Our customers are sign makers, model shops and small furniture makers who now cut large sheets into pieces before they can engrave or trim them. We want to offer them a large CO2 laser cutter with a moving gantry that takes the whole sheet.

1. It cuts and engraves acrylic, thin wood, leather and paper anywhere in a 1,200 x 1,200 mm field, with 40 W.
2. It uses the laser tube we stock: sealed glass, 50 mm in diameter, 700 mm long, water-cooled, 11 kV at 20 mA.
3. It carries 20 kg of sheet, evenly spread, and focuses on work from paper up to 50 mm thick.
4. The cutting head moves at 250 mm/s in one direction and at least 80 mm/s in the other.
5. Machine and control gear stand on a bench of 2.0 x 2.5 m. Water and air units may stand beside it.
6. Two people can carry it: 50 kg at most, dry.
7. It runs from one earthed 220 V outlet with a 30 mA residual-current breaker, and draws 510 W at most.
8. The customer provides a closed laser room with extraction and a door contact. An operator can stop motion and beam from either side of the machine. Only an authorised person can enable the beam. It stays off without cooling water or with the door open, and never returns by itself after a stop or power failure.
9. Whatever the beam scorches under the work comes out by hand for cleaning.
10. We expect to build 40 a year, to order. Build cost, labour included, should stay under 2,800 US dollars, with no more than 500 dollars of dedicated tooling.

We are a small machine builder with a general metal and plastics workshop. Suppliers nearby do casting, moulding, welding, sheet work, machining, extrusion, coating and circuit boards.

## Design

## What a 1.2 m field asks for

The head touches nothing, so cutting puts no force on the machine. The loads are weight, acceleration and belt tension. I allow 14.5 kg for the gantry with its head and 14.5 kg for the bed. With 20 kg of sheet, the lift raises 34.5 kg, or 338 N.

Forty machines a year and 500 dollars of tooling rule out moulds and dies. The frame is sawn slotted profile, and special shapes are printed, turned, or cut from plate and sheet.

## Where the laser rides, and what carries it

| Choice | Taken | Rejected | Why |
|---|---|---|---|
| Laser tube | on the gantry | fixed to the frame | The path from tube to lens varies from 0.45 to 1.65 m. A fixed tube adds up to 1.2 m, and its beam must stay aligned along both axes |
| Long-axis guide | V wheels in the side rails' own slots | two profile rails | The frame rail is also the track, which saves two bought rails |
| Long-axis drive | a motor on each carriage | one motor and a cross shaft | No 1.6 m shaft with bearings and couplings on the gantry |
| Head guide | one 15 mm profile rail | V wheels | The lens hangs 30 mm ahead of the rail, and one ball block takes that moment |
| Work surface | loose slats on edge | honeycomb panel | A burnt slat is replaced alone |
| Bed lift | four screws on one belt | four hand screws | All corners rise together |

The laser supply rides on the gantry too. In a fixed box, its 11 kV lead would flex in a drag chain on every pass.

## Keeping the gantry from sagging

The side rails are 20 x 40 profile, upright. Half the gantry, 71 N, at the middle of 1,500 mm gives 71 x 1500³ / (48 x 69,000 x 47,600) = 1.5 mm with the ends free to turn.

Two 20 x 40 beams form the gantry. They lie flat, making a low, wide deck for rail, belt, chain tray and tube. This costs stiffness. About 10 kg spread over 1,541 mm bends them 2.8 mm with free ends and 0.6 mm with clamped ends. Bolting to the 8 mm carriage plates puts them in between.

## Force at the belts and screws

All four motors are NEMA 17 steppers of 0.55 N m. I count on half of that. A 20-tooth pulley has a 6.37 mm pitch radius, so each motor pulls 0.275 / 0.00637 = 43 N.

- **Long axis:** two motors give 86 N at their peak. A working pull of 56 N accelerates 14.5 kg at 3.9 m/s², before drag. The design speed is 100 mm/s.
- **Head:** a 26 N working pull moves about 0.5 kg. At 300 mm/s the motor turns at only 450 rev/min.
- **Bed:** a 3:1 belt and a 2 mm lead at 25 % efficiency give 2π x 0.825 x 0.25 / 0.002 = 648 N, 1.9 times the 338 N needed. The fine lead holds the bed without a brake.

Each long belt is a fixed strand. It passes under two idlers and over the carriage's pulley. A slider in each corner bracket gives 10 mm of take-up.

## Focusing on paper and on 50 mm blocks

The bed travels 42.5 mm. With the 50.8 mm lens at its lowest, the bed alone accepts work about 35 mm thick. The lens tube therefore slides another 22 mm by hand, which brings the limit to about 57 mm.

There are 107 slats, 1 x 12 mm, on a 12 mm pitch. They are aluminium, which reflects most of this laser's light. Notches drop them over five bearers, with no fasteners. A loose folded cap covers the top and sides of each bearer, which would otherwise have to be wiped in place. Its slots space the slats and let them stand on the bearer itself, so they sit no higher.

## Mirrors that stay put

Each of three 20 mm mirrors sits under a threaded ring in a plate. Three M4 x 0.5 brass screws tilt the plate against two sprung screws. One tip stands in a seat, one in a groove and one on a flat, so the plate is located without strain. Knurled rings lock the setting.

## Materials and processes

| Pieces | Material | Process | What it asks of the shape |
|---|---|---|---|
| Rails, legs, bed frame, beams | aluminium 6063-T6 | sawn; some drilled or tapped | square ends, screws into cores |
| Slats, bench sheet | aluminium 5052-H32 | laser cut | flat, 1 mm and 0.5 mm |
| Bearer caps | aluminium 5052-H32 | laser cut, folded | 1 mm, open U shapes |
| Carriage plates, head plate, mirror stands | aluminium 6061-T6 | laser cut, drilled, anodised; stands also milled | one thickness, holes square to it |
| Mirror plates, head block | aluminium 6061-T6 | milled, anodised | few setups |
| Barrel, lens tube, cell, nozzle, rings | aluminium 6061-T6 | turned, anodised | round, with fine threads |
| Mirror adjusters | brass C360 | turned, knurled | made from bar |
| V wheels | acetal | turned | tread and bearing seats in one chucking |
| Brackets, feet, cradles, hood | PETG | filament printed | a flat face to print on |
| Control box and cover | steel DC01 | laser cut, folded, coated | 1 mm, open U shapes |

Bought parts include the motors, belts, bearings, profile rail, lead screws, optics, supplies, drag chains, pump and air pump.

## Water, air and 11 kV on a moving beam

A wide drag chain beside the far foot rail brings mains, earth, signals, air and water to the gantry. Rubber-lined clamps at both ends take the pull. A small chain carries air to the head.

The laser's signal cable runs in an overhead pipe, 98 mm clear of the tube. It needs an arm, posts and a rod, which is a lot of structure for one cable.

A key and a lit button arm a relay that holds itself. It drops out when power fails, a stop is pressed or the door contact opens. It also feeds the laser supply's contactor. A flow switch in the water return blocks the beam separately.

## Building and servicing it

Base, lift and bed come first. The gantry is fitted out on the bench, where every screw can be reached. The side rails then slide through its carriages, and everything drops between the legs. Corner brackets, belts, chain and control box follow, and the bench sheet slides in from the front. Mirrors are aligned last.

Slats lift out, then the bearer caps. The bench sheet slides out to the front. Cable ties round the low front rail must hold the control station's cable up, or the sheet's edge would cut into it on the way back in. The lens tube slides down out of its barrel once the bed is lowered and the thumb screw withdrawn. A new lift belt means drawing all four lead screws. I accept that for an endless belt.

## Check against the brief

| Need | Verdict |
|---|---|
| 1. Field, 40 W | Field met: 1,212 and 1,211 mm between stops, including homing travel, against 1,200 mm. Cut quality to be tested |
| 2. Stock tube | Fit met: two lined cradles for 50 mm glass; 700 mm fits the 1,541 mm beam. Cooling in long jobs to be tested |
| 3. 20 kg, 50 mm | Lift and focus height met by calculation: 648 N against 338 N; about 57 mm. The loaded bed's sag isn't in these figures and must be worked out |
| 4. 250 and 80 mm/s | Designed for 300 and 100 mm/s; to be tested |
| 5. Bench | Met: 1.77 x 2.23 m, with gantry travel and leads, on 2.0 x 2.5 m |
| 6. 50 kg | Estimated at 44 to 49 kg, including 1.7 kg of bearer caps and the 2.2 kg bench sheet; to be weighed |
| 7. 510 W | To be measured, as is earth leakage against the 30 mA breaker. One inlet feeds every unit. The 24 V supply is rated 150 W, but its load is fused at 4 A, or 24 x 4 = 96 W. At 80 % efficiency that takes 120 W, so 300 + 120 + 35 + 25 = 480 W in all. A fuse lets some overload pass, so the draw must be measured with the beam, both pumps and all motors on |
| 8. Stops and enabling | Provided: stop buttons on near and far sides, key, re-arming, a socket for the door contact and a flow switch; to be proved on each machine |
| 9. Scorched parts | Met: slats and bearer caps lift out, and a loose 0.5 mm aluminium sheet, which shields the bench from the beam, slides out to the front. It reaches at least 18 mm past the lens's travel. Even a beam 8 mm wide at the lens spreads to 8 x 162 / 50.8 = 26 mm on the bench, or 13 mm to each side |
| 10. Cost | Not costed. Wheels on frame rails, a single profile rail and printed brackets serve it. Parts, labour and drilling jigs must be priced before the first order |

Weak spots:

- The nozzle at its lowest clears the fully raised slats by 3 mm. Sag may leave only about 1 mm in mid-field, or none if the beams' ends turn freely, and it also shifts the focus. Both must be measured. Free ends would give 1.5 + 2.8 = 4.3 mm of sag against those 3 mm, so the lift collars and the bed's upper switch must first come down 5 mm, where paper still focuses. The focus shift has to be set against the bed's own sag, and the beams stiffened if it spoils the cut.
- There is no enclosure or beam shutter. This is a Class 4 laser and depends on the customer's room.
- Only one side has a long-axis home switch, so the gantry must be squared against both corner stops.
- The water tub has no chiller. At 220 W in and 40 W out as light, plus 35 W from the submerged pump, 215 W warms 20 l by about 9 °C an hour, so long jobs need pauses or fresh water. That stays open: either a chiller is added that draws no more than the 510 - 480 = 30 W left, or the buyer must be asked whether such breaks will do.
- The supply's hood swings 108 mm behind the frame. The bench's spare 2.0 - 1.77 = 0.23 m must lie behind it, so that the hood clears anyone standing at the bench and traps no arm against a wall. Two die-cast brackets on the low rear rail hold the frame there, 108 + 230 = 338 mm from the bench's rear edge. Each takes a wood screw into the bench, over a 2 mm washer. Screws and washers come in the box, and the machine mustn't run before they are in.
- Printed corner brackets may creep under belt tension, so the belts need checking. Before release, the creep must be worked out from the belts' preload.

There is no release until the draw is measured.

design.py (build123d, millimetres) builds the pieces and their assembly, and ends with product, the parts list, where each made piece names the folder of its shop programs. Its other words: bodies: what moves as one, the first standing still; joins: how the copies of a body hold; joints: a tree, each at 0 in the pose drawn; after: joints that move first; holds_by: the pair that keeps a setting, or hand, or load; stops: copies that meet at the end of a range; couples: gears, screws, belts and cables; followers: pushed along until they touch; cables: drawn only; order: each copy with the way it comes from, and how far; show: about six seconds of the product at work; beside: lies by the product; slings: cloth or cord fast to two bodies; carries: the load of its use; yearly: how many are made in a year; spec: the ratings, loads, sizes and flows of such a product; drives: what moves each axis; tools: tool points with their payload. Part 1 of 5:

FILE: design.py
"""Open-frame CO2 laser cutter, 1200 x 1200 mm field, 40 W tube carried on the gantry.

x runs along the side rails toward the front (the machine's Y axis), y along the gantry (its X axis).
"""
import math
from collections import defaultdict, namedtuple
from contextlib import contextmanager

from build123d import *


# ---- Pose ----
GANTRY_X = -275  # middle of the carriages
HEAD_Y = 145  # lens axis

# ---- Slotted profile, 20 series, V slot 6 ----
CELL = 20
HALF = CELL / 2
PROFILE_R = 1.5
CORE_D = 4.2  # tap drill of M5
LIP = 1.6
SLOT_SHAPE = [(4.3, 0), (3.1, 1.2), (3.1, LIP), (5.5, LIP), (5.5, 3.4), (2.8, 6.1)]  # half width, depth
VOID_SHAPE = [(8.2, 2.7), (6.2, 2.7), (2.8, 6.1)]  # a quarter of the 20 x 40's middle void

# ---- Fasteners; set screws, and screws in metal on gantry and head, go in with threadlocker ----
PITCH = {3: 0.5, 4: 0.7, 5: 0.8}
CLEAR = {2.5: 2.9, 3: 3.4, 4: 4.5, 5: 5.5}
CAP_HEAD = {2.5: (4.5, 2), 3: (5.5, 2.5), 4: (7, 3), 5: (8.5, 4)}  # ISO 4762: head, key
BUTTON_HEAD = {3: (5.7, 1.65, 2), 4: (7.6, 2.2, 2.5), 5: (9.5, 2.75, 3)}  # ISO 7380: head, height, key
PAN_HEAD = {4: (8, 3.1), 5: (9.5, 3.7)}  # ISO 7045, cross recessed: head, height
NUT = {2.5: (5, 2), 3: (5.5, 2.4), 4: (7, 3.2), 5: (8, 4.7)}  # ISO 4032: across flats, height
LOCK_NUT_H = {3: 4, 4: 5, 5: 6.2}  # ISO 10511
TOOTHED_T, CONTACT_T, TERMINAL_T, TERMINAL_L = 0.6, 1.6, 0.8, 18.3  # DIN 6797 washer, serrated contact washer and ring terminal, M5
TERMINAL_BARRELS = {"Earth terminal": 4.9, "Heavy earth terminal": 6.4}  # 1.5 mm2 inside the control box, 4 mm2 outside it
PILOT = {2.2: 1.85, 2.9: 2.4, 3.5: 2.9}  # for tapping screws in plastic
INSERT_D, INSERT_L = 5, 6  # M4 heat-set insert
SEAT = 5  # what an M5 x 10 clamps onto a slot nut
FIT = 0.3  # play round printed pieces

# ---- Frame ----
FRAME_L, FRAME_W, FRAME_H = 1540, 1600, 260
LEG_X, LEG_Y = FRAME_L / 2 - HALF, FRAME_W / 2 - HALF
IN_X, IN_Y = LEG_X - HALF, LEG_Y - HALF  # inner faces
OUT_Y = FRAME_W / 2
FLOOR_GAP = 10
LOW_Z = FLOOR_GAP + HALF  # middle of the foot rails
LOW_TOP = FLOOR_GAP + CELL
SIDE_Z = FRAME_H - CELL  # middle of the side rails
END_Z = SIDE_Z - HALF  # middle of the upper end rails
LEG_L = FRAME_H - FLOOR_GAP
INNER_RAIL_Y = 637
GUSSET_L, GUSSET_T, GUSSET_HOLE = 28, 3, 18
BED_STOP_X = -72  # gussets that the bed can be set down on; it ends its travel just above them
BENCH_GUSSET_Y = 735  # gussets behind the rear rail, for wood screws into the bench
PAD_D, PAD_H = 20, 3
FOOT_OUT, FOOT_IN, FOOT_TOP, FOOT_R, FOOT_SCREW = 30, 36, 50, 12, 22
FOOT_LEG_SCREW_Z = 39

# ---- Corner bracket and belt tensioner, from the leg's axis ----
CORNER_X0, CORNER_X1, CORNER_T = -30, 22, 7
CORNER_Z0, CORNER_STEP, CORNER_TOP = 200, 272, 298
TENSION_OUT, TENSION_IN, TENSION_WALL, TAKE_UP = 15, 13, 6, 10
SLIDER_L, SLIDER_W, SLIDER_H, SLIDER_PIN = 24, 17, 14, 8
SLIDER_BOLT = 10.5  # seat of the bolt's head, from the pin
PIN_X, PIN_D, Y_BELT_Z = IN_X, 4, 286
KNOB_D, KNOB_H, KNOB_NUT, WING_R, WING_H, WING_T = 14, 8, 3, 15, 11, 5
WING_TURN = 65
BELT_TIE_X, BELT_TAIL_X = 725, 718

# ---- GT2 belts, pulleys and idlers; a belt is its plain band, without teeth, simplified ----
BELT_PITCH, BELT_T, BELT_CORD = 2, 1, 0.254
GROOVE_W, GROOVE_DEEP = 1.1, 0.75
WIDE_BELT, NARROW_BELT = 10, 6
MOTOR_TEETH, LIFT_TEETH = 20, 60
PULLEY_HUB = 7
IDLER_R, IDLER_FLANGE_R = 6, 9
PULLEY_R = MOTOR_TEETH * BELT_PITCH / (2 * math.pi) - BELT_CORD
LIFT_PULLEY_R = LIFT_TEETH * BELT_PITCH / (2 * math.pi) - BELT_CORD
IDLER_SPAN = PULLEY_R + BELT_T + IDLER_R
DEGREES_A_MM = 360 / (MOTOR_TEETH * BELT_PITCH)

# ---- NEMA 17 ----
MOTOR_S, MOTOR_L, MOTOR_HOLES, MOTOR_PILOT, MOTOR_SHAFT_L = 42.3, 48, 31, 22, 24
MOTOR_SCREWS = [(i * MOTOR_HOLES / 2, j * MOTOR_HOLES / 2) for i in (-1, 1) for j in (-1, 1)]
DECK_T = 4  # printed motor seats

# ---- Bed and its lift ----
BED_L, BED_W, BED_TOP = 1440, 1320, 136
BED_H = 2 * CELL  # upright 20 x 40 sags about as much as the side rails do under the gantry
BED_Z, BED_SLOTS = BED_TOP - BED_H / 2, (-HALF, HALF)
BEARERS = 5
BEARER_XS = [(BED_L - CELL) * (k / (BEARERS - 1) - 0.5) for k in range(BEARERS)]
SLATS, SLAT_PITCH, SLAT_H, SLAT_T = 107, 12, 12, 1  # the work lies on their edges
SLAT_NOTCH, SLAT_NOTCH_W, SLAT_SLOT_W = 6, CELL + 1, SLAT_T + 0.2
SHEET_L, SHEET_W, SHEET_T, SHEET_AT = 1300, 1250, 0.5, (140, 5)  # on the bench, at least 18 past the lens's travel
KP08_H, KP08_BOLTS, KP08_W = 15, 42, 13
LIFT_X, LIFT_Y = IN_X - KP08_H, 683
LEAD_D, LEAD, LEAD_Z0, LEAD_L = 8, 2, 8, 235  # Tr8x2
LEAD_NUT_PCD, LEAD_NUT_D, LEAD_NUT_FLANGE = 16, 10.2, 3.5
NUT_BOSS_R, NUT_BRACKET_SCREW_X = 13, 682
LIFT_BELT_Z = LOW_TOP + 5.5
LIFT_HUB_Z = LIFT_BELT_Z + PULLEY_HUB + (NARROW_BELT + 3) / 2  # top of the lift pulleys
STOP_SLEEVE_D, STOP_SLEEVE_L, THRUST_D, THRUST_T = 12, 8, 22, 2  # nylon end stops on each lead screw
BED_RISE = 5
BED_DROP = BED_TOP - BED_H - LEAD_NUT_FLANGE - LIFT_HUB_Z - STOP_SLEEVE_L
BED_SWITCH_X, BED_SWITCH_Y, SWITCH_POST_W, SWITCH_POST_T, SWITCH_POST_FOOT, SWITCH_POST_SCREW = 620, BED_W / 2 + 6, 34, 12, 10, 7.5
LIFT_ARM_Y, LIFT_REACH, LIFT_DECK, LIFT_ARM_SCREW = 460, 96.5, 25, 32  # the reach suits a belt of 6000
LIFT_SLACKEN, LIFT_TAKE_UP = 6, 14  # the motor slides in to fit the belt, and out to take up 28 mm of it

# ---- Carriages; sizes that end in _U run along x from the middle of the carriage ----
PLATE_T, PLATE_GAP = 8, 23
CARRIAGE_REAR, CARRIAGE_FRONT, INNER_SHORT, PLATE_Z0 = -118, 130, 9, 197
INNER_REAR, INNER_FRONT = CARRIAGE_REAR + INNER_SHORT, CARRIAGE_FRONT - INNER_SHORT
OUTER_OUTLINE = [(CARRIAGE_REAR, PLATE_Z0), (CARRIAGE_FRONT, PLATE_Z0), (CARRIAGE_FRONT, 305), (108, 358), (38, 358), (10, 312), (-60, 312), (CARRIAGE_REAR, 289)]
INNER_OUTLINE = [(INNER_REAR, PLATE_Z0), (INNER_FRONT, PLATE_Z0), (INNER_FRONT, 282), (106, 282), (85, 303), (-20, 303), (-60, 282), (INNER_REAR, 282)]
WHEEL_INSET, WHEEL_D, WHEEL_W, WHEEL_TIP = 18, 24, 10.2, 5.8
WHEEL_US = {-1: CARRIAGE_REAR + WHEEL_INSET, 1: CARRIAGE_FRONT - WHEEL_INSET}
WHEEL_RISE = WHEEL_D / 2 - (SLOT_SHAPE[0][0] - WHEEL_TIP / 2)  # axle above the rail's face
WHEEL_TOP_Z, WHEEL_LOW_Z = FRAME_H + WHEEL_RISE, FRAME_H - 2 * CELL - WHEEL_RISE
BEARING_D, BEARING_W, SHIM_T = 16, 5, 1  # ball bearing 625
WHEEL_BORE, WHEEL_RIB_D = BEARING_D - 0.08, 14
SPACER_L, ECCENTRIC, ECCENTRIC_HOLE = 6, 0.8, 7.2
Y_MOTOR_U, Y_MOTOR_Z = 65, 335
Y_IDLER_Z = Y_BELT_Z + BELT_T + IDLER_R
POD_U, POD_Z, POD_L, POD_H, POD_DEEP, POD_WALL, POD_SCREW = 35, 266, 124, 86, 36, 2.4, 30
Y_START, Y_END = -LEG_X - CORNER_X0 - CARRIAGE_REAR, LEG_X + CORNER_X0 - CARRIAGE_FRONT  # 1212 apart: the field, the home switch's travel and a margin
Y_RANGE = [Y_START - GANTRY_X, Y_END - GANTRY_X]

# ---- Gantry ----
BEAM_L = 2 * (LEG_Y - PLATE_GAP / 2 - PLATE_T)
BEAM_U, REAR_BEAM_U, BEAM_Z = 80, 15, 268
BEAM_TOP, BEAM_BOTTOM = BEAM_Z + HALF, BEAM_Z - HALF
RAIL_U, REAR_SLOT_U = BEAM_U + HALF, REAR_BEAM_U + HALF
RAIL_L, RAIL_Y, RAIL_PITCH, RAIL_HOLES, RAIL_H, RAIL_SINK = 1270, -35, 40, 32, 10, 4.5  # MGN15 profile rail
BLOCK_L, BLOCK_H, BLOCK_HOLES, BLOCK_OFFSET = 58.8, 16, 25, -40
X_RANGE = [RAIL_Y + s * (RAIL_L - BLOCK_L) / 2 - HEAD_Y - BLOCK_OFFSET for s in (-1, 1)]
STOP_L, STOP_W, STOP_SCREW = 30, 19, 22
FAR_STOP_H = BLOCK_H - 2  # the head plate and the mast's screws pass over it
X_BELT_U, X_BELT_Z, X_MOTOR_Y, X_IDLER_Y, X_DECK = 52, 305, 715, -718, 45
X_IDLER_SEAT = X_BELT_Z - (NARROW_BELT + 3) / 2 - BEAM_TOP
SWITCH_HOLES, SWITCH_T, SWITCH_PRESSED, SWITCH_HINGE = 9.5, 6.4, 14.3, (-8.6, 7.6, 3.2)  # home switches
Y_SWITCH_U, Y_SWITCH_Y, Y_SWITCH_Z, SWITCH_ARM_T = IN_X - Y_END - SWITCH_PRESSED, -743, END_Z, 18
SWITCH_SET = 2  # how far each home switch can be set either way
HANGER_YS, HANGER_W, HANGER_T, HANGER_BACK, HANGER_TOP = range(-420, 331, 250), 20, 10, -50, 16
EYE_Z, EYE_US = BEAM_BOTTOM + 6, {"earth": -10, "laser mains": -17.5, "water out": -28.5, "water in": -41.5}  # each lead's eye in the hangers
TRAY_U, TRAY_Z, TRAY_W, TRAY_H, TRAY_T = 46, 333, 30, 15, 1.5  # its outer corner
TRAY_Y0, TRAY_Y1, TRAY_POST_YS, TRAY_SCREW_U, TRAY_POST_FOOT = -690, 650, (-585, -170, 585), 22, 14
TRAY_TIE_Y = 31
TRAY_EARTH_Y = -465

# ---- Drag chains: outside width and height, wall, pitch, bend radius, links; an end bracket's length, screw size and holes ----
Chain = namedtuple("Chain", "w h wall pitch r links end_l screw holes")
X_CHAIN = Chain(15, 13, 1.5, 16, 20, 46, 28, 3, [(0, 14), (0, 23)])
CHAIN_U, CHAIN_Z, CHAIN_FIXED_Y, CHAIN_HEAD_Y = 36, TRAY_Z + TRAY_T + X_CHAIN.h / 2, -30, 15
CHAIN_END_SCREWS = [y for _, y in X_CHAIN.holes]
Y_CHAIN = Chain(92, 23, 3, 30.5, 48, 27, 35, 4, [(-25, 24), (25, 24)])  # lies outside the far foot rail
TROUGH_X, TROUGH_L, TROUGH_W, TROUGH_H, TROUGH_SCREW_XS, TROUGH_KEY_D = -420, 600, 120, 25, (-270, 0, 240), 8
Y_CHAIN_Y, Y_CHAIN_FIXED_X, Y_CHAIN_U = 870, -166, -160  # its middle, and the pins at its ends
TOW_T, TOW_SHELF_T, TOW_SHELF_US = 8, 10, (Y_CHAIN_U + 8, Y_CHAIN_U + 40)  # the arm that tows it

# ---- Optics ----
LENS_U, TUBE_U, FOLD_Y, OPTIC_Z = 120, -25, -728, 320
TUBE_D, TUBE_L, TUBE_Y0, TUBE_CAP = 50, 700, -685, 15
TUBE_PIN, TUBE_NIPPLE = 30, 80  # from each end
PIN_R, NIPPLE_R, NIPPLE_L = 24, 33, 20
CRADLE_YS, CRADLE_W, CRADLE_WALL, CRADLE_SCREW, LINER_T = (-535, -215), 26, 6, 6.5, 2
STRAP_W, STRAP_T = 4.8, 1.3
ANODE_LEAD_D, ANODE_LEAD_AT, BOOT_D, BOOT_R = 4, (-22, -27), 12, 32  # from the tube's axis
END_BOOT_D, END_BOOT_WALL, END_BOOT_ON, END_BOOT_PAST, SPOUT_R, SPOUT_D, SPOUT_L = TUBE_D + 6, 3, 72, 15, 20, 10, 15  # over the anode end, from the tube's end
BOOT_TIE_Y, HOSE_STRAP_Y, HOSE_STRAP_TURN = TUBE_Y0 + TUBE_L - END_BOOT_ON + 6, -460, 120
HOSE_ON, WATER_BARB_D, AIR_BARB_D = 12, 8.4, 4.4  # barbs for hose 8 x 10 and 4 x 6
MIRROR_D, MIRROR_T = 20, 3
MOUNT_S, MOUNT_FRONT, MOUNT_BACK, MOUNT_GAP = 45, -1, 9, 2  # along the mirror's axis, from its face
MOUNT_WINDOW, MOUNT_SEAT_D, MOUNT_SEAT_H, MOUNT_THREAD_Z = 18, MIRROR_D + 0.2, 1.4, 3  # the tap's lead has three pitches under the ring's thread
RING_THREAD, FINE_PITCH, RING_BORE, RING_NOSE_D, RING_NOSE_L, RING_L = 22, 1, 14, 19.6, 2.5, 7  # M22 x 1
ADJUST_S = 16.5
ADJUST_AT = ON_FLAT, IN_SEAT, IN_GROOVE = [(ADJUST_S, ADJUST_S), (ADJUST_S, -ADJUST_S), (-ADJUST_S, -ADJUST_S)]  # how each tip stands
PULL_AT = [(19, 5.5), (-5.5, -19)]  # sprung screws, between the adjusters
ADJUSTER_D, ADJUSTER_PITCH, ADJUSTER_TIP_D, ADJUSTER_L, ADJUSTER_KNOB_D, ADJUSTER_KNOB_H = 4, 0.5, 1.6, 19, 13, 6  # M4 x 0.5
TIP_SEAT_D, TIP_SEAT_DEEP, TIP_GROOVE_L = 2.5, 1, 7
TIP_SINK = (TIP_SEAT_D - ADJUSTER_TIP_D) / 2
LOCK_RING_D, LOCK_RING_H = 12, 3
SPRING_D, SPRING_WIRE, SPRING_COILS, SPRING_FITTED, SPRING_FREE = 5.4, 0.7, 4, 8.5, 11
STAND_T, STAND_TAB, STAND_SCREW, STAND_CHEEK = 6, 36, 8, 10
STAND_FACE = MOUNT_FRONT - MOUNT_GAP
MIRROR_BLOCK_SCREWS, MIRROR_BLOCK_T = (32, 44), 13  # along the beam, from the mirror

# ---- Head, from the lens axis ----
HEAD_Z, HEAD_T = BEAM_TOP + BLOCK_H, 6
HEAD_TOP = HEAD_Z + HEAD_T
HEAD_NEAR = -62
HEAD_OUTLINE = [(-50, HEAD_NEAR), (-10, HEAD_NEAR), (-10, -36), (24, -24), (24, 18), (-22, 18), (-22, 46), (-60, 46), (-60, 4), (-50, -6)]
BLOCK_SCREWS = [(RAIL_U - LENS_U + i * BLOCK_HOLES / 2, BLOCK_OFFSET + j * BLOCK_HOLES / 2) for i in (-1, 1) for j in (-1, 1)]
HEAD_BLOCK_Y0, HEAD_BLOCK_Y1, HEAD_BLOCK_H, BEAM_BORE = -22, 14, 34, 14
HEAD_BLOCK_SLANT = OPTIC_Z - HEAD_TOP + STAND_FACE * math.sqrt(2)  # the 45 degree face's height on the lens axis
HEAD_BLOCK_SCREWS = [(-9, -17), (9, -17)]
MAST_Y0, MAST_Y1, MAST_FOOT, MAST_SCREWS = 10, 46, 10, [(-38, 18), (-38, 38)]
CLAMP_X = X_BELT_U + PULLEY_R + BELT_T - LENS_U  # the face that the belt is clamped to
CLAMP_SQUEEZE, JAW_T, JAW_SCREW_Z, JAW_SCREW_YS = 0.15, 4, 311, (18, 38)
BARREL_D, BARREL_Z0, BARREL_COLLAR_D, BARREL_COLLAR_H, BARREL_BORE, BARREL_DEEP, BARREL_THREAD = 26, 232, 30, 12, 21, 58, 20  # M20 x 1
RELIEF_W, RELIEF_DEEP = 2, 0.75
THUMB_Z, PORT_TURN = BARREL_Z0 + BARREL_COLLAR_H / 2, 45
FOCUS_RANGE = [0, 22]
LENS_TUBE_D, LENS_TUBE_TOP, LENS_FLANGE_D, LENS_FLANGE_H, FLAT_R = BARREL_BORE - 0.08, 266, 24, 2, 9.4
FLAT_Z0, FLAT_Z1 = THUMB_Z - FOCUS_RANGE[1] - 1.5, THUMB_Z - FOCUS_RANGE[0] + 1.5
CELL_D, CELL_Z0, CELL_Z1, CELL_THREAD_L, CELL_SEAT_H = 26, 180, 202, 6.5, 2.5
LENS_D, LENS_T, LENS_Z, FOCAL = 20, 2, 191, 50.8
O_RING_BORE, O_RING_CORD, O_RING_FITTED = 16, 1.5, 1.2
NOZZLE_Z0, NOZZLE_CONE_Z, NOZZLE_TIP_D, NOZZLE_THREAD, NOZZLE_NECK = 150, 167, 5, 18, 6  # M18 x 1
NOZZLE_BORES = [(12, 16), (6, 31), (3, 36)]  # diameter, depth from the top
PORT_Z, PORT_FLAT_R, PORT_FLAT_W = 173.5, 12, 10

# ---- Laser supply and cable sleeve ----
SUPPLY_L, SUPPLY_W, SUPPLY_H, SUPPLY_U = 165, 145, 90, -155
HOOD_U0, HOOD_U1, HOOD_Y0, HOOD_Y1, HOOD_TOP, HOOD_WALL, HOOD_ROOF = -266, -60, -690, -538, 356, 2, 7
HOOD_SEAT = 4  # what the post's screws clamp of the roof
HOOD_Y = (HOOD_Y0 + HOOD_Y1) / 2
HOOD_SCREWS = [(u, y) for u in (HOOD_U0 + 6, HOOD_U1 - 6) for y in (HOOD_Y0 + 6, HOOD_Y1 - 6)]
SUPPLY_SCREWS = [(i * 70, j * 60) for i in (-1, 1) for j in (-1, 1)]
SHELF_T, SHELF_EARTH_AT = 4, (-100, -490)
GRIP_U, GRIP_Y, GRIP_L, GRIP_W, GRIP_H, GRIP_SCREW, GRIP_SQUEEZE = -247, HOOD_Y1 + 12, 34, 14, 10, 11.5, 0.6  # cord grip before the hood
GRIP_LEADS = {"laser mains": 3, "laser signal": -4.5}  # from its middle
SHELF_SCREWS = [(REAR_BEAM_U + i * HALF, HOOD_Y + j * 45) for i in (-1, 1) for j in (-1, 1)]
SLEEVE_U, SLEEVE_Z, SLEEVE_D, SLEEVE_WALL, SLEEVE_Y0, SLEEVE_Y1 = -125, 428, 48, 2, -490, 240
ROD_D, ROD_Y0, ROD_Y1 = 10, -660, 560
POST_S, POST_SCREW, NEAR_POST_Y, FAR_POST_Y = 30, 8, -600, 495
CAP_T, CAP_LEAD = 4, 15
BRACE_W, BRACE_EYE, BRACE_FOOT_Y, BRACE_SCREW_YS = 20, 10, -340, (-328, -314)
JUNCTION_Y0, JUNCTION_Y1, JUNCTION_WALL, JUNCTION_FLOOR, LID_T = 290, 434, 2.4, 10, 6
SOCKET_D, SOCKET_Y0, SOCKET_Y1 = 54, 200, 250
ARM_S, ARM_WALL, ARM_TOP, ARM_Y0, ARM_Y1 = 30, 2, 342, 284, 764
JUNCTION_SCREW_YS, OUTRIGGER_YS, OUTRIGGER_T, OUTRIGGER_TIP = (320, 410), (455, 752), 20, 10
LID_SCREWS = [(i * 19, z) for i in (-1, 1) for z in (ARM_TOP + 6, SLEEVE_Z - 30)]
ENTRY_Z, ENTRY_D = 382, 5  # the signal cable's way into and out of the sleeve

# ---- Control box, from the middle of its underside ----
BOX_L, BOX_W, BOX_H, BOX_T, BOX_R, BOX_LIP, BOX_PLAY = 260, 200, 120, 1, 1, 18, 0.5
BOX_X, BOX_Y = 520, 1060  # it stands on the table, and two stays keep it outside the Y chain's lane
STAY_X, STAY_W, STAY_T, STAY_SCREW_Z = 110, 16, 8, 44
COVER_SCREW_X, COVER_SCREW_Z = 100, 110
PSU_AT, PSU_SCREWS = (-25, -35), [(i * 58.5, j * 38.5) for i in (-1, 1) for j in (-1, 1)]
BOARD_L, BOARD_W, BOARD_T, BOARD_AT, BOARD_Z = 140, 72, 1.6, (-52, 60), 8
BOARD_SCREWS = [(i * (BOARD_L / 2 - 4.5), j * (BOARD_W / 2 - 4.5)) for i in (-1, 1) for j in (-1, 1)]
BOARD_PLUGS = {"X motor": (-24, -15), "near motor": (-2, -15), "far motor": (20, -15), "lift motor": (42, -15), "24 V": (63, 18),
               "X home": (-24, -29), "Y home": (-12, -29), "Z home": (0, -29), "laser signal": (19, -29), "flow": (32, -29), "station": (50, -28),
               "contactor": (-22, 17), "interlock": (-22, 28)}
NANO_AT, USB_Z, USB_CUT = (-48, 12), 16, (13, 11)  # the controller is soldered on its pins: its mini-B socket's axis lies 6.1 above the board
TRIMMER_AT, TRIMMER_Z, TRIMMER_HOLE = (26, 29), 18, 6  # the tube's current limit is set through the wall, with the cover on
INLET_AT, INLET_CUT, INLET_SCREW = (90, 60), (27.5, 47.5), 20
GLAND_XS, GLAND_Z, GLAND_D, GLAND_HOLE = (-65, -21, 35, -109), 70, 25, 25.4  # M25 x 1.5
STOP_AT, STOP_HOLE = (90, 25), 22.3
EARTH_AT, COVER_EARTH_AT, MAINS_STRIP_AT, STRIP_SCREW = (90, 25), (30, -80), (95, -45), 16
RELAY_AT, RELAY_SCREW, RELAY_FLANGE = (93, -79), 29.8, 2.5
VENT_YS, VENT_ZS, VENT_W, VENT_H = range(-80, 81, 10), (32, 86), 3, 40  # only in the rear end, away from the water
FLOW_SWITCH_Z, FLOW_SCREW, FRAME_EARTH_Z = 134, 23, 65  # on the far front leg
TUB_AT, TUB_L, TUB_W, TUB_H, AERATOR_AT = (1200, 1160), 280, 400, 200, (715, 1400)  # on the table
RETURN_AT = Vector(-TUB_L / 2, -140, TUB_H - 20)  # the hole that keeps the return hose in the tub

# ---- Control station on the near front leg ----
STATION_Z, STATION_L, STATION_W, STATION_BASE, STATION_H, STATION_WALL, STATION_SCREW = 123, 136, 68, 38, 53, 3, 50
STATION_STOP, STATION_KEY, STATION_ARM, STATION_BORE = 40, -2, -40, 18.4  # along it, upward
STATION_GLAND = Vector(-35, -STATION_W / 2 - 22, 19)

# ---- The loom that runs in the Y chain: diameter and finish of each lead ----
LOOM = {"far motor": (4.5, "blue plastic"), "X motor": (4.5, "black rubber"), "near motor": (4.5, "black rubber"), "X home": (2, "red plastic"),
        "X home return": (2, "blue plastic"), "Y home": (2, "red plastic"), "Y home return": (2, "blue plastic"), "earth": (4, "green plastic"),
        "laser mains": (6, "black rubber"), "air": (6, "#35b889 plastic"), "water out": (10, "white plastic"), "water in": (10, "white plastic"),
        "laser signal": (4, "black rubber")}
LANE_GAP = 1.4
LANES = {name: sum(d + LANE_GAP for d, _ in list(LOOM.values())[:k]) + LOOM[name][0] / 2 for k, name in enumerate(LOOM)}
COMB_ROOT, COMB_L, COMB_T, COMB_BACK, COMB_FACE, COMB_SCREW = 13.5, 106, 15, 17, 10, 13
COMB_X, COMB_U, COMB_Z = -40, -70, 250  # one comb stands before each end of the chain
KEEPER_L, KEEPER_T, KEEPER_SCREW, KEEPER_LINER_L, COMB_SQUEEZE = 104, 8, 46, 81, 0.5


def hole(at, along, d, depth, tap=None, tap_depth=None, pitch=None):
    """A drilled hole, tapped or not, as the jig takes it."""
    sizes = {"at": list(at), "along": list(along), "d": d, "depth": depth, "tap": tap, "tap_depth": tap_depth, "pitch": pitch}
    return {key: value for key, value in sizes.items() if value is not None}


def tapped(at, along, d, deep):
    return hole(at, along, round(d - PITCH[d], 1), deep + 3 * PITCH[d], d, deep)


def tapped_cores(length, cores=(0,)):
    return [tapped((s * length / 2, 0, h), (-s, 0, 0), 5, 18) for s in (-1, 1) for h in cores]


# ---- Drilled and tapped holes ----
X, Y, Z = Vector(1, 0, 0), Vector(0, 1, 0), Vector(0, 0, 1)
THROUGH_PLATE = PLATE_T + 4
END_RAIL_HOLES = tapped_cores(2 * IN_Y)
BEARER_HOLES = tapped_cores(BED_W - 2 * CELL, BED_SLOTS)
BEAM_HOLES = tapped_cores(BEAM_L, (-HALF, HALF))
LEG_HOLES = [hole((END_Z - FLOOR_GAP - LEG_L / 2, 0, HALF), -Z, CLEAR[5], CELL)]
BED_SIDE_HOLES = [hole((x, HALF, z), -Y, CLEAR[5], CELL) for x in BEARER_XS for z in BED_SLOTS]
AXLE_HOLES = [hole((u, z, PLATE_T), -Z, d, THROUGH_PLATE) for s in (-1, 1) for u, z, d in (
    (WHEEL_US[s], WHEEL_TOP_Z, 5.1), (WHEEL_US[s] - s * ECCENTRIC, WHEEL_LOW_Z, ECCENTRIC_HOLE), (Y_MOTOR_U + s * IDLER_SPAN, Y_IDLER_Z, 5.1))]
OUTER_PLATE_HOLES = (AXLE_HOLES + [hole((Y_MOTOR_U + u, Y_MOTOR_Z + z, PLATE_T), -Z, CLEAR[3], THROUGH_PLATE) for u, z in MOTOR_SCREWS]
                     + [tapped((POD_U + s * POD_SCREW, POD_Z, PLATE_T), -Z, 4, PLATE_T + 2) for s in (-1, 1)]
                     + [tapped((COMB_U, COMB_Z + s * COMB_SCREW, PLATE_T), -Z, 5, PLATE_T + 2) for s in (-1, 1)])
BEAM_CORE_US = [u + s * HALF for u in (BEAM_U, REAR_BEAM_U) for s in (-1, 1)]
INNER_PLATE_HOLES = AXLE_HOLES + [hole((u, BEAM_Z, PLATE_T), -Z, CLEAR[5], THROUGH_PLATE) for u in BEAM_CORE_US]
HEAD_PLATE_HOLES = ([hole((0, 0, HEAD_T), -Z, BARREL_THREAD - FINE_PITCH, HEAD_T + 10, BARREL_THREAD, HEAD_T + 2, FINE_PITCH)]
                    + [hole((x, y, HEAD_T), -Z, CLEAR[3], HEAD_T + 3) for x, y in BLOCK_SCREWS + HEAD_BLOCK_SCREWS]
                    + [tapped((x, y, HEAD_T), -Z, 4, HEAD_T + 2) for x, y in MAST_SCREWS])
STAND_HOLES = ([tapped((x, y, STAND_T), -Z, 3, STAND_T + 1) for x, y in PULL_AT] + [hole((*IN_SEAT, STAND_T), -Z, TIP_SEAT_D, TIP_SEAT_DEEP)]
               + [hole((s * STAND_SCREW, BEAM_Z - OPTIC_Z, STAND_T), -Z, CLEAR[4], STAND_T + 3) for s in (-1, 1)])
TRAY_HOLES = ([hole((y, TRAY_U - TRAY_SCREW_U, TRAY_T), -Z, 4, 5) for y in TRAY_POST_YS] + [hole((TRAY_EARTH_Y, TRAY_U - TRAY_SCREW_U, TRAY_T), -Z, CLEAR[5], 5)]
              + [hole((CHAIN_FIXED_Y + y, TRAY_U - CHAIN_U, TRAY_T), -Z, CLEAR[3], 5) for y in CHAIN_END_SCREWS])
ARM_SCREW_YS = JUNCTION_SCREW_YS + (FAR_POST_Y - POST_SCREW, FAR_POST_Y + POST_SCREW)
ARM_SCREWS = [(y, 0, Z) for y in ARM_SCREW_YS] + [(y, s * POST_SCREW, -Z) for y in OUTRIGGER_YS for s in (-1, 1)]
ARM_HOLES = [hole(Vector(y, u) - way * ARM_S / 2, way, d, deep) for y, u, way in ARM_SCREWS for d, deep in ((8.5, 6), (CLEAR[4], ARM_S + 3))]  # heads pass one wall
KEEPER_HOLES = [hole((s * KEEPER_SCREW, 0, KEEPER_T / 2), -Z, CLEAR[4], KEEPER_T + 3) for s in (-1, 1)]
BARREL_HOLES = [tapped((BARREL_COLLAR_D / 2, 0, THUMB_Z - BARREL_Z0), -X, 3, 6)]
RING_HOLES = [hole((s * 8.75, 0, RING_L), -Z, 1.5, 3) for s in (-1, 1)]  # for a pin spanner


# ======== Features that several pieces share ========
ON_BASE = (Align.CENTER, Align.CENTER, Align.MIN)
CUT = Mode.SUBTRACT


def at(origin, z=Z, x=None):
    """The place at origin whose z axis, and x axis if given, point those ways."""
    return Location(Plane(Vector(origin), x_dir=x if x is not None else (X if abs(Vector(z).X) < 0.5 else Z), z_dir=z))


def block(xs, ys, zs, mode=Mode.ADD):
    with Locations((min(xs), min(ys), min(zs))):
        Box(abs(xs[1] - xs[0]), abs(ys[1] - ys[0]), abs(zs[1] - zs[0]), align=Align.MIN, mode=mode)


def boss(origin, along, d, length, mode=Mode.ADD):
    with Locations(at(origin, along)):
        Cylinder(d / 2, length, align=ON_BASE, mode=mode)


def bore(origin, along, d, length, up=None):
    boss(origin, along, d, length, CUT)
    if up is not None:
        with Locations(at(origin, along, up) * Rot(Z=-45)):
            Box(d / 2, d / 2, length, align=Align.MIN, mode=CUT)  # a large hole that is printed lying is a teardrop


def screw_seat(origin, along, length, d=5, up=None):
    """A counterbored hole, measured from the face that is clamped."""
    bore(origin, along, CLEAR[d], length)
    bore(Vector(origin) + along * SEAT, along, 2 * d + 0.5, length, up)


def prism(plane, points, length, radius=0, mode=Mode.ADD):
    with BuildSketch(plane) as outline:
        Polygon(*points, align=None)
        if radius:
            fillet(outline.vertices(), radius)
    extrude(outline.sketch, amount=length, dir=plane.z_dir, mode=mode)


def hexagon(across, z0, z1, mode=Mode.ADD):
    with BuildSketch(Plane.XY.offset(z0)) as outline:
        RegularPolygon(across / 2, 6, major_radius=False)
    extrude(outline.sketch, amount=z1 - z0, mode=mode)


def turned(points, mode=Mode.ADD):
    """Revolves an outline of (diameter, z) about z."""
    with BuildSketch(Plane.XZ) as outline:
        Polygon(*[(d / 2, z) for d, z in points], align=None)
    revolve(outline.sketch, Axis.Z, mode=mode)


def drill_point(d):
    return d / 2 / math.tan(math.radians(59))


def drill(holes):
    """Holes that end in a 118 degree point; a thread is plain, at its major diameter."""
    for h in holes:
        start, along = Vector(h["at"]), Vector(h["along"])
        with BuildSketch(Plane(at(start, along) * Rot(X=90))) as half:
            Polygon((0, 0), (h["d"] / 2, 0), (h["d"] / 2, h["depth"]), (0, h["depth"] + drill_point(h["d"])), align=None)
        revolve(half.sketch, Axis(start, along), mode=CUT)
        if "tap" in h:
            bore(start, along, h["tap"], h["tap_depth"])


def motor_seat(x, y, top, slot=0):
    """NEMA 17 holes through a deck, slotted along x if the motor tensions its belt."""
    with BuildSketch(Plane.XY.offset(top)) as holes:
        for (dx, dy), d in [((0, 0), MOTOR_PILOT + 2 * FIT)] + [(p, CLEAR[3]) for p in MOTOR_SCREWS]:
            with Locations((x + dx, y + dy)):
                if slot:
                    SlotCenterToCenter(slot, d)
                else:
                    Circle(d / 2)
    extrude(holes.sketch, amount=-DECK_T, mode=CUT)


def tongue(plane, length):
    """A ridge that locates a printed piece in the V of a profile's slot. It stands out along the plane's y."""
    (mouth, _), (neck, deep) = SLOT_SHAPE[:2]
    prism(plane, [(0.1 - mouth, 0), (mouth - 0.1, 0), (neck - 0.1, deep), (0.1 - neck, deep)], length)


def profile_section(cells):
    """Outline (w, h, and a radius at the four corners), voids and cores of a profile of so many 20 mm cells."""
    cores = [CELL * k - HALF * (cells - 1) for k in range(cells)]
    groove = [(-s, deep) for s, deep in SLOT_SHAPE] + SLOT_SHAPE[::-1]
    side = [(HALF - deep, h + s) for h in cores for s, deep in groove] + [(HALF, HALF * cells, PROFILE_R)]
    end = [(-s, HALF * cells - deep) for s, deep in groove] + [(-HALF, HALF * cells, PROFILE_R)]
    upper = VOID_SHAPE + [(-w, h) for w, h in VOID_SHAPE[::-1]]
    return side + end + [(-p[0], -p[1], *p[2:]) for p in side + end], [upper + [(-w, -h) for w, h in upper]] * (cells - 1), cores


def slotted_profile(cells, length, holes=()):
    outline, voids, cores = profile_section(cells)
    with BuildPart() as bar:
        with BuildSketch(Plane.YZ) as section:
            Polygon(*[p[:2] for p in outline], align=None)
            fillet([v for v in section.vertices() if abs(v.X) + abs(v.Y) > HALF * (cells + 1) - 0.1], PROFILE_R)
            for void in voids:
                Polygon(*void, align=None, mode=CUT)
            with Locations(*[(0, h) for h in cores]):
                Circle(CORE_D / 2, mode=CUT)
        extrude(amount=length / 2, both=True)
        drill(holes)
    return bar.part


# ======== Frame ========
def make_side_rail():
    return slotted_profile(2, 2 * IN_X)


def make_foot_rail():
    return slotted_profile(1, 2 * IN_X)


def make_end_rail():
    return slotted_profile(1, 2 * IN_Y, END_RAIL_HOLES)


def make_leg():
    return slotted_profile(1, LEG_L, LEG_HOLES)


def make_foot():
    """Takes a leg and two rails. It is alike about its diagonal, so it fits every corner."""
    near, far = socket = (-HALF, HALF + FIT)
    tunnel = [(near, FLOOR_GAP), (far, FLOOR_GAP), (far, LOW_TOP), (far - 6, LOW_TOP + 6), (near + 6, LOW_TOP + 6), (near, LOW_TOP)]  # a roof that needs no support
    with BuildPart() as foot:
        block((-FOOT_OUT, FOOT_IN), (-FOOT_OUT, FOOT_IN), (PAD_H, FOOT_TOP))
        fillet(foot.edges().filter_by(Axis.Z), FOOT_R)
        chamfer(foot.edges().group_by(Axis.Z)[-1], 3)
        block(socket, socket, (FLOOR_GAP, FOOT_TOP), CUT)
        chamfer(foot.faces().sort_by(Axis.Z)[-1].inner_wires()[0].edges(), 0.8)
        for plane in (Plane.YZ, Plane.XZ.offset(-FOOT_IN)):
            prism(plane, tunnel, FOOT_IN, mode=CUT)
        for along, across in ((X, Y), (Y, X)):
            screw_seat(along * FOOT_SCREW - across * HALF + Z * LOW_Z, -across, FOOT_OUT, up=Z)
            screw_seat(Z * FOOT_LEG_SCREW_Z - across * HALF, -across, FOOT_OUT, up=Z)
    return foot.part


def corner_bracket(mirrored):
    """Ties side rail, leg and end rail together, and houses the belt tensioner on top."""
    face, slider_end = -HALF - CORNER_T, CORNER_X1 - TENSION_WALL
    with BuildPart() as bracket:
        prism(Plane.YZ.offset(CORNER_X0), [(face, CORNER_Z0), (HALF, CORNER_Z0), (HALF, FRAME_H), (TENSION_IN, FRAME_H + 3), (TENSION_IN, CORNER_TOP - 3),
                                           (TENSION_IN - 3, CORNER_TOP), (3 - TENSION_OUT, CORNER_TOP), (-TENSION_OUT, CORNER_TOP - 3),
                                           (-TENSION_OUT, CORNER_STEP + 2), (face, CORNER_STEP)], CORNER_X1 - CORNER_X0)
        chamfer(bracket.edges().group_by(Axis.X)[-1], 1.5)
        block((CORNER_X0, HALF), (-HALF, TENSION_IN), (CORNER_Z0, FRAME_H), CUT)
        with Locations(((CORNER_X0 + slider_end) / 2, 0, Y_BELT_Z)):
            Box(slider_end - CORNER_X0, SLIDER_W + 2 * FIT, SLIDER_H + 2 * FIT, mode=CUT)
        bore((slider_end, 0, Y_BELT_Z), X, CLEAR[5], TENSION_WALL)
        with BuildSketch(Plane.XZ):
            with Locations((PIN_X - LEG_X + TAKE_UP / 2, Y_BELT_Z)):
                SlotCenterToCenter(TAKE_UP, CLEAR[PIN_D])
        extrude(amount=TENSION_OUT, both=True, mode=CUT)
        for x in (-CELL, 0):
            for z in (END_Z, END_Z + CELL):
                screw_seat((x, -HALF, z), -Y, CORNER_T)
        if mirrored:
            mirror(about=Plane.XZ, mode=Mode.REPLACE)
    return bracket.part


def make_left_corner():
    return corner_bracket(False)


def make_right_corner():
    return corner_bracket(True)


def make_belt_slider():
    """A fork for the belt's pin, with a slot that keeps the tension bolt's head from turning."""
    across = NUT[5][0] / 2 + FIT / 2
    with BuildPart() as slider:
        block((-SLIDER_PIN, SLIDER_L - SLIDER_PIN), (-SLIDER_W / 2, SLIDER_W / 2), (-SLIDER_H / 2, SLIDER_H / 2))
        chamfer(slider.edges().filter_by(Axis.Z), 0.8)
        block((-SLIDER_PIN, 4.5), (-WIDE_BELT / 2 - 0.5, WIDE_BELT / 2 + 0.5), (-SLIDER_H, SLIDER_H), CUT)
        block((SLIDER_BOLT - 3.8, SLIDER_BOLT), (-across, across), (-5, SLIDER_H), CUT)
        block((SLIDER_BOLT, SLIDER_L), (-CLEAR[5] / 2, CLEAR[5] / 2), (-CLEAR[5] / 2, SLIDER_H), CUT)
        bore((0, -SLIDER_W / 2, 0), Y, CLEAR[PIN_D], SLIDER_W)
    return slider.part


def make_wing_knob():
    wing = [(KNOB_D / 2 - 1, 0), (WING_R, WING_H - 1.5), (WING_R, WING_H), (WING_R - 3, WING_H), (KNOB_D / 2 - 1, KNOB_H)]
    with BuildPart() as knob:
        Cylinder(KNOB_D / 2, KNOB_H, align=ON_BASE)
        prism(Plane.XZ.offset(-WING_T / 2), wing + [(-r, z) for r, z in wing[::-1]], WING_T)
        bore((0, 0, 0), Z, CLEAR[5], KNOB_H)
        hexagon(NUT[5][0] + FIT, KNOB_NUT, KNOB_H, CUT)
    return knob.part


# ======== Bed and lift ========
def make_bed_side():
    return slotted_profile(2, BED_L, BED_SIDE_HOLES)


def make_bed_bearer():
    return slotted_profile(2, BED_W - 2 * CELL, BEARER_HOLES)


def make_bed_slat():
    """Stands on edge, notched over the bearers, and lifts out for cleaning."""
    with BuildPart() as slat:
        with BuildSketch():
            Rectangle(BED_L, SLAT_H, align=(Align.CENTER, Align.MIN))
            with Locations(*[(x, 0) for x in BEARER_XS]):
                Rectangle(SLAT_NOTCH_W, SLAT_NOTCH, align=(Align.CENTER, Align.MIN), mode=CUT)
        extrude(amount=SLAT_T)
    return slat.part


def make_bearer_cap():
    """Lies loose over a bearer and is scorched in its stead. Its slots keep the slats upright and evenly spaced, and let them stand on the bearer."""
    with BuildPart() as cap:
        channel(Plane.YZ, CELL + BOX_PLAY + 2 * BOX_T, BOX_T - BED_H, BOX_T, BED_W - 2 * CELL - 1, False)
        with Locations((0, 0, -SLAT_NOTCH - FIT)):
            with GridLocations(SLAT_PITCH, 1, SLATS, 1):
                Box(SLAT_SLOT_W, 2 * CELL, SLAT_H, align=ON_BASE, mode=CUT)
    return cap.part


def make_bench_sheet():
    """Lies loose on the bench, shields it from the beam, and slides out to the front."""
    with BuildPart() as sheet:
        with BuildSketch():
            RectangleRounded(SHEET_L, SHEET_W, 10)
        extrude(amount=SHEET_T)
    return sheet.part


DOG_Z = BED_TOP - HALF
BED_SWITCH_ZS = {"bed home": DOG_Z - STOP_W / 2 - BED_DROP - SWITCH_PRESSED, "bed limit": DOG_Z + STOP_W / 2 + BED_RISE + SWITCH_PRESSED}


def make_switch_post():
    """Stands on the far inner foot rail, and holds a switch below and above the bed's dog."""
    xs, pad, web = (-SWITCH_POST_W / 2, SWITCH_POST_W / 2), BED_SWITCH_Y + SWITCH_T - INNER_RAIL_Y, BED_W / 2 + BLOCK_H + 2 - INNER_RAIL_Y
    back, top = web + SWITCH_POST_T, BED_SWITCH_ZS["bed limit"] + 5 - LOW_TOP
    with BuildPart() as post:
        prism(Plane.YZ.offset(xs[0]), [(-HALF, 0), (back, 0), (back, top), (web, top), (web, SWITCH_POST_FOOT + 5), (web - 5, SWITCH_POST_FOOT),
                                       (-HALF, SWITCH_POST_FOOT)], SWITCH_POST_W)
        for z in BED_SWITCH_ZS.values():
            block(xs, (pad, web), (z - 5 - LOW_TOP, z + 5 - LOW_TOP))
            for s in (-1, 1):
                bore((s * SWITCH_HOLES / 2, pad, z - LOW_TOP), Y, PILOT[2.2], 9)
        bore((STOP_SCREW - STOP_L / 2, web, DOG_Z - LOW_TOP), Y, 10, SWITCH_POST_T, up=-X)  # passes the dog's screw
        for s in (-1, 1):
            screw_seat((s * SWITCH_POST_SCREW, 0, 0), Z, SWITCH_POST_FOOT, up=-X)
    return post.part


def make_nut_bracket():
    """Reaches from the bed's corner to the lead nut."""
    wall, heel = BED_W / 2 - LIFT_Y, NUT_BRACKET_SCREW_X - LIFT_X - HALF
    with BuildPart() as bracket:
        prism(Plane.XY.offset(-CELL), [(heel, wall), (-4, wall), (NUT_BOSS_R, wall + 17), (NUT_BOSS_R, 0), (-NUT_BOSS_R, 0), (-NUT_BOSS_R, wall + 22),
                                       (heel + 18, wall + SEAT), (heel, wall + SEAT)], BED_H)
        Cylinder(NUT_BOSS_R, BED_H)
        Hole(LEAD_NUT_D / 2 + FIT)
        with GridLocations(LEAD_NUT_PCD, 1, 2, 1):
            Hole(CLEAR[3] / 2)
        for x in (NUT_BRACKET_SCREW_X, BEARER_XS[-1]):
            for z in BED_SLOTS:
                screw_seat((x - LIFT_X, wall, z), Y, CELL, up=Z)
    return bracket.part


def make_lift_arm():
    """Stands on the front foot rail, and carries the lift motor and the belt's two idlers."""
    root, tip, end = LIFT_ARM_SCREW + 7, MOTOR_S / 2 + 4, LIFT_REACH + MOTOR_S / 2 + LIFT_TAKE_UP
    with BuildPart() as arm:
        prism(Plane.XY, [(-HALF, -root), (HALF, -root), (end, -tip), (end, tip), (HALF, root), (-HALF, root)], LIFT_DECK, 3)
        prism(Plane.XZ.offset(-root), [(HALF, 0), (end, 0), (end, LIFT_DECK - 10)], 2 * root, mode=CUT)
        block((-HALF, end), (2.5 - tip, tip - 2.5), (0, LIFT_DECK - DECK_T), CUT)
        idler_top = LIFT_BELT_Z + (NARROW_BELT + 3) / 2 - LOW_TOP
        block((-HALF, -4.5), (-root, root), (0, idler_top), CUT)
        for s in (-1, 1):
            boss((0, s * IDLER_SPAN, idler_top), Z, 14, LIFT_DECK - idler_top)
            for y in (IDLER_SPAN, LIFT_ARM_SCREW):
                bore((0, s * y, 0), Z, CLEAR[5], LIFT_DECK)
        motor_seat(LIFT_REACH + (LIFT_TAKE_UP - LIFT_SLACKEN) / 2, 0, LIFT_DECK, LIFT_TAKE_UP + LIFT_SLACKEN)
    return arm.part


# ======== Carriages ========
def make_outer_plate():
    with BuildPart() as plate:
        prism(Plane.XY, OUTER_OUTLINE, PLATE_T, 6)
        bore((Y_MOTOR_U, Y_MOTOR_Z, 0), Z, MOTOR_PILOT + 0.4, PLATE_T)  # NEMA 17 pilot
        drill(OUTER_PLATE_HOLES)
    return plate.part


def make_inner_plate():
    with BuildPart() as plate:
        prism(Plane.XY, INNER_OUTLINE, PLATE_T, 6)
        with BuildSketch():
            with Locations((0, END_Z)):
                RectangleRounded(170, 38, 10)  # saves weight
        extrude(amount=PLATE_T, mode=CUT)
        drill(INNER_PLATE_HOLES)
    return plate.part


WHEEL_OUTSIDE = [(WHEEL_D - WHEEL_W + WHEEL_TIP, WHEEL_W / 2), (WHEEL_D, WHEEL_TIP / 2), (WHEEL_D, -WHEEL_TIP / 2), (WHEEL_D - WHEEL_W + WHEEL_TIP, -WHEEL_W / 2)]
WHEEL_SEAT = [(WHEEL_BORE + 0.8, WHEEL_W / 2), (WHEEL_BORE, WHEEL_W / 2 - 0.4), (WHEEL_BORE, SHIM_T / 2), (WHEEL_RIB_D, SHIM_T / 2)]


def make_v_wheel():
    with BuildPart() as wheel:
        turned(WHEEL_OUTSIDE + [(d, -z) for d, z in WHEEL_SEAT] + WHEEL_SEAT[::-1])
    return wheel.part


def make_carriage_pod():
    """Covers the idler bolts on the outside of a carriage."""
    with BuildPart() as pod:
        for inset, mode in ((0, Mode.ADD), (POD_WALL, CUT)):
            with BuildPart(mode=mode) as shell:
                with BuildSketch():
                    RectangleRounded(POD_L - 2 * inset, POD_H - 2 * inset, 22 - inset)
                extrude(amount=POD_DEEP - inset)
                chamfer(shell.edges().group_by(Axis.Z)[-1], 7 - inset / 2)
        for x in (-POD_SCREW, POD_SCREW):
            boss((x, 0, 0), Z, 13, POD_DEEP)
            screw_seat((x, 0, 0), Z, POD_DEEP, 4)
    return pod.part


COMB_SEATS = {name: Vector(0, COMB_FACE + COMB_SQUEEZE - d / 2, COMB_ROOT + LANES[name]) for name, (d, _) in LOOM.items()}
Y_CHAIN_Z = FLOOR_GAP + BOX_T + Y_CHAIN.h / 2
TOW_Z = Y_CHAIN_Z + 2 * Y_CHAIN.r + Y_CHAIN.h / 2


def make_loom_comb():
    """Anchors the loom at both ends of the Y chain. Each lead stands a little proud of its slot, and the keeper's rubber grips it."""
    with BuildPart() as comb:
        block((-COMB_SCREW - 7, COMB_SCREW + 7), (-COMB_BACK, COMB_FACE), (0, SEAT))
        block((-COMB_T / 2, COMB_T / 2), (-COMB_BACK, COMB_FACE + LINER_T), (0, COMB_L))
        with BuildSketch(Plane.YZ):
            with Locations((COMB_FACE, COMB_L / 2)):
                Rectangle(LINER_T, KEEPER_LINER_L + 2 * FIT, align=(Align.MIN, Align.CENTER))
            for name, seat in COMB_SEATS.items():
                with Locations((seat.Y, seat.Z)):
                    Circle(LOOM[name][0] / 2)
                    Rectangle(HALF, LOOM[name][0], align=(Align.MIN, Align.CENTER))
        extrude(amount=COMB_T / 2, both=True, mode=CUT)
        for s in (-1, 1):
            bore((s * COMB_SCREW, 0, 0), Z, CLEAR[5], SEAT)
            bore((0, COMB_FACE + LINER_T, COMB_L / 2 + s * KEEPER_SCREW), -Y, INSERT_D, INSERT_L + 4)
    return comb.part


def make_loom_keeper():
    with BuildPart() as keeper:
        Box(KEEPER_L, COMB_T, KEEPER_T)
        drill(KEEPER_HOLES)
    return keeper.part

def make_tow_arm():
    """Hangs from the far carriage, under the comb's screws, and tows the Y chain's end under its shelf."""
    rear, front = TOW_SHELF_US
    deck, top, middle = TOW_Z + TOW_SHELF_T, COMB_Z + COMB_SCREW + 7, Y_CHAIN_Y - (LEG_Y + PLATE_GAP / 2 + PLATE_T)
    with BuildPart() as arm:
        prism(Plane.XZ.offset(-TOW_T), [(rear, TOW_Z), (front, TOW_Z), (COMB_U + COMB_BACK, COMB_Z - 35), (COMB_U + COMB_BACK, top), (COMB_U - COMB_BACK, top),
                                        (COMB_U - COMB_BACK, COMB_Z - 50), (rear, deck + 15)], TOW_T)
        block(TOW_SHELF_US, (0, middle + Y_CHAIN.w / 2), (TOW_Z, deck))
        prism(Plane.YZ.offset(front - 6), [(TOW_T, deck), (middle + 35, deck), (TOW_T, deck + 28)], 6)
        for x, y in Y_CHAIN.holes:
            bore((Y_CHAIN_U + y, middle + x, TOW_Z), Z, CLEAR[Y_CHAIN.screw], TOW_SHELF_T)
        for s in (-1, 1):
            bore((COMB_U, 0, COMB_Z + s * COMB_SCREW), Y, CLEAR[5], TOW_T)
    return arm.part


TROUGH_FLOOR_HOLES = [(Y_CHAIN_FIXED_X + y - TROUGH_X, Y_CHAIN_Y + x - OUT_Y - TROUGH_W / 2, CLEAR[Y_CHAIN.screw]) for x, y in Y_CHAIN.holes]
TROUGH_WALL_HOLES = {side: [(x, HALF, d) for x in TROUGH_SCREW_XS] for side, d in ((-1, CLEAR[5]), (1, TROUGH_KEY_D))}


def make_chain_trough():
    """Carries the Y chain's lower run. A key reaches its screws through the outer wall."""
    with BuildPart() as trough:
        channel(Plane.YZ, TROUGH_W, 0, TROUGH_H, TROUGH_L, True)
        channel_holes(TROUGH_W, TROUGH_FLOOR_HOLES, TROUGH_WALL_HOLES)
    return trough.part


# ======== Gantry ========
def make_gantry_beam():
    return slotted_profile(2, BEAM_L, BEAM_HOLES)


X_SWITCH_BACK = BLOCK_OFFSET - BLOCK_L / 2 - HEAD_NEAR + SWITCH_PRESSED - SWITCH_SET  # the switch's holes, behind the stop's face


def make_rail_stop():
    """Ends the profile rail at the near side. A second one carries the X home switch, and slides in the next slot to set it; a third is the dog for the bed's switches."""
    with BuildPart() as stop:
        block((-STOP_W / 2, STOP_W / 2), (-STOP_L, 0), (0, BLOCK_H))
        chamfer(stop.edges().filter_by(Axis.Z), 1)
        screw_seat((0, -STOP_SCREW, 0), Z, BLOCK_H)
        for s in (-1, 1):
            bore((s * SWITCH_HOLES / 2, -X_SWITCH_BACK, BLOCK_H), -Z, PILOT[2.2], 9)
    return stop.part


def make_far_rail_stop():
    """Meets the rail block under the head plate, which overhangs the block at this end."""
    with BuildPart() as stop:
        block((-STOP_W / 2, STOP_W / 2), (-STOP_L, 0), (0, FAR_STOP_H))
        chamfer(stop.edges().filter_by(Axis.Z), 1)
        screw_seat((0, -STOP_SCREW, 0), Z, FAR_STOP_H)
    return stop.part


def make_motor_bridge():
    """Stands on both beams and slides in their slots to tension the X belt."""
    legs, half = (REAR_SLOT_U - X_BELT_U, RAIL_U - X_BELT_U), MOTOR_S / 2 + 3
    with BuildPart() as bridge:
        block((legs[0] - HALF, legs[1] + HALF), (-half, half), (0, X_DECK))
        fillet(bridge.edges().filter_by(Axis.Z), 4)
        block((-20, 28), (-half, half), (0, X_DECK - DECK_T), CUT)
        for x in legs:
            bore((x, 0, 0), Z, CLEAR[5], X_DECK)
        motor_seat(0, 0, X_DECK)
    return bridge.part


def make_idler_bridge():
    feet = (REAR_SLOT_U - X_BELT_U, BEAM_U - HALF - X_BELT_U)
    with BuildPart() as bridge:
        block((feet[0] - 8, feet[1] + 8), (-12, 12), (0, 10))
        fillet(bridge.edges().filter_by(Axis.Z), 3)
        Cone(11, 7, X_IDLER_SEAT, align=ON_BASE)
        bore((0, 0, 0), Z, 5.3, X_IDLER_SEAT)
        for x in feet:
            screw_seat((x, 0, 0), Z, 10)
    return bridge.part


def make_switch_arm():
    """Hangs under the beam and holds the Y home switch out toward the front rail; its slots set the switch."""
    reach, drop = Y_SWITCH_U - RAIL_U, Y_SWITCH_Z - BEAM_BOTTOM
    with BuildPart() as arm:
        prism(Plane.XZ.offset(-SWITCH_ARM_T / 2), [(-CELL - 11, 0), (-CELL - 11, -16), (10, -16), (reach - 8, drop - 9), (reach + 5, drop - 9), (reach + 5, 0)], SWITCH_ARM_T)
        for d, z in ((CLEAR[5], 0), (10.5, -SEAT)):
            with BuildSketch(Plane.XY.offset(z)):
                with Locations((-CELL, 0), (0, 0)):
                    SlotCenterToCenter(2 * SWITCH_SET, d)
            extrude(amount=drop, mode=CUT)
        for s in (-1, 1):
            bore((reach, SWITCH_ARM_T / 2, drop + s * SWITCH_HOLES / 2), -Y, PILOT[2.2], 9)
    return arm.part


def make_tray_post():
    high, x = TRAY_Z - BEAM_TOP, TRAY_SCREW_U - REAR_SLOT_U
    half = [(TRAY_POST_FOOT + 8, 0), (TRAY_POST_FOOT + 8, 10), (8, 10), (6, 12), (6, high)]
    with BuildPart() as post:
        prism(Plane.YZ.offset(-9), half + [(-y, z) for y, z in half[::-1]], 18)
        for s in (-1, 1):
            screw_seat((0, s * TRAY_POST_FOOT, 0), Z, high, up=X)
        bore((x, 0, high), -Z, PILOT[3.5], 14)
    return post.part


HANGER_SCREW_US = (REAR_SLOT_U, BEAM_U - HALF)


def make_lead_hanger():
    """Ties the beams together from below. It carries the leads between them, and has a closed eye for each lead behind them."""
    front, beam = HANGER_SCREW_US[1] + 8, REAR_BEAM_U - CELL - 1
    with BuildPart() as hanger:
        prism(Plane.XZ.offset(-HANGER_W / 2), [(front, 0), (beam, 0), (beam, HANGER_TOP), (HANGER_BACK, HANGER_TOP), (HANGER_BACK, -HANGER_T), (front, -HANGER_T)], HANGER_W, 1)
        for name, u in EYE_US.items():
            bore((u, -HANGER_W / 2, EYE_Z - BEAM_BOTTOM), Y, LOOM[name][0] + 2 * FIT, HANGER_W)
        for u in HANGER_SCREW_US:
            screw_seat((u, 0, 0), -Z, HANGER_T, up=Y)
    return hanger.part


def make_chain_tray():
    with BuildPart() as tray:
        prism(Plane.YZ.offset(TRAY_Y0), [(0, 0), (TRAY_W, 0), (TRAY_W, TRAY_T), (TRAY_T, TRAY_T), (TRAY_T, TRAY_H), (0, TRAY_H)], TRAY_Y1 - TRAY_Y0)
        drill(TRAY_HOLES)
    return tray.part


CRADLE_R = TUBE_D / 2 + LINER_T
CRADLE_RIM = -4  # its ears end below the tube's axis
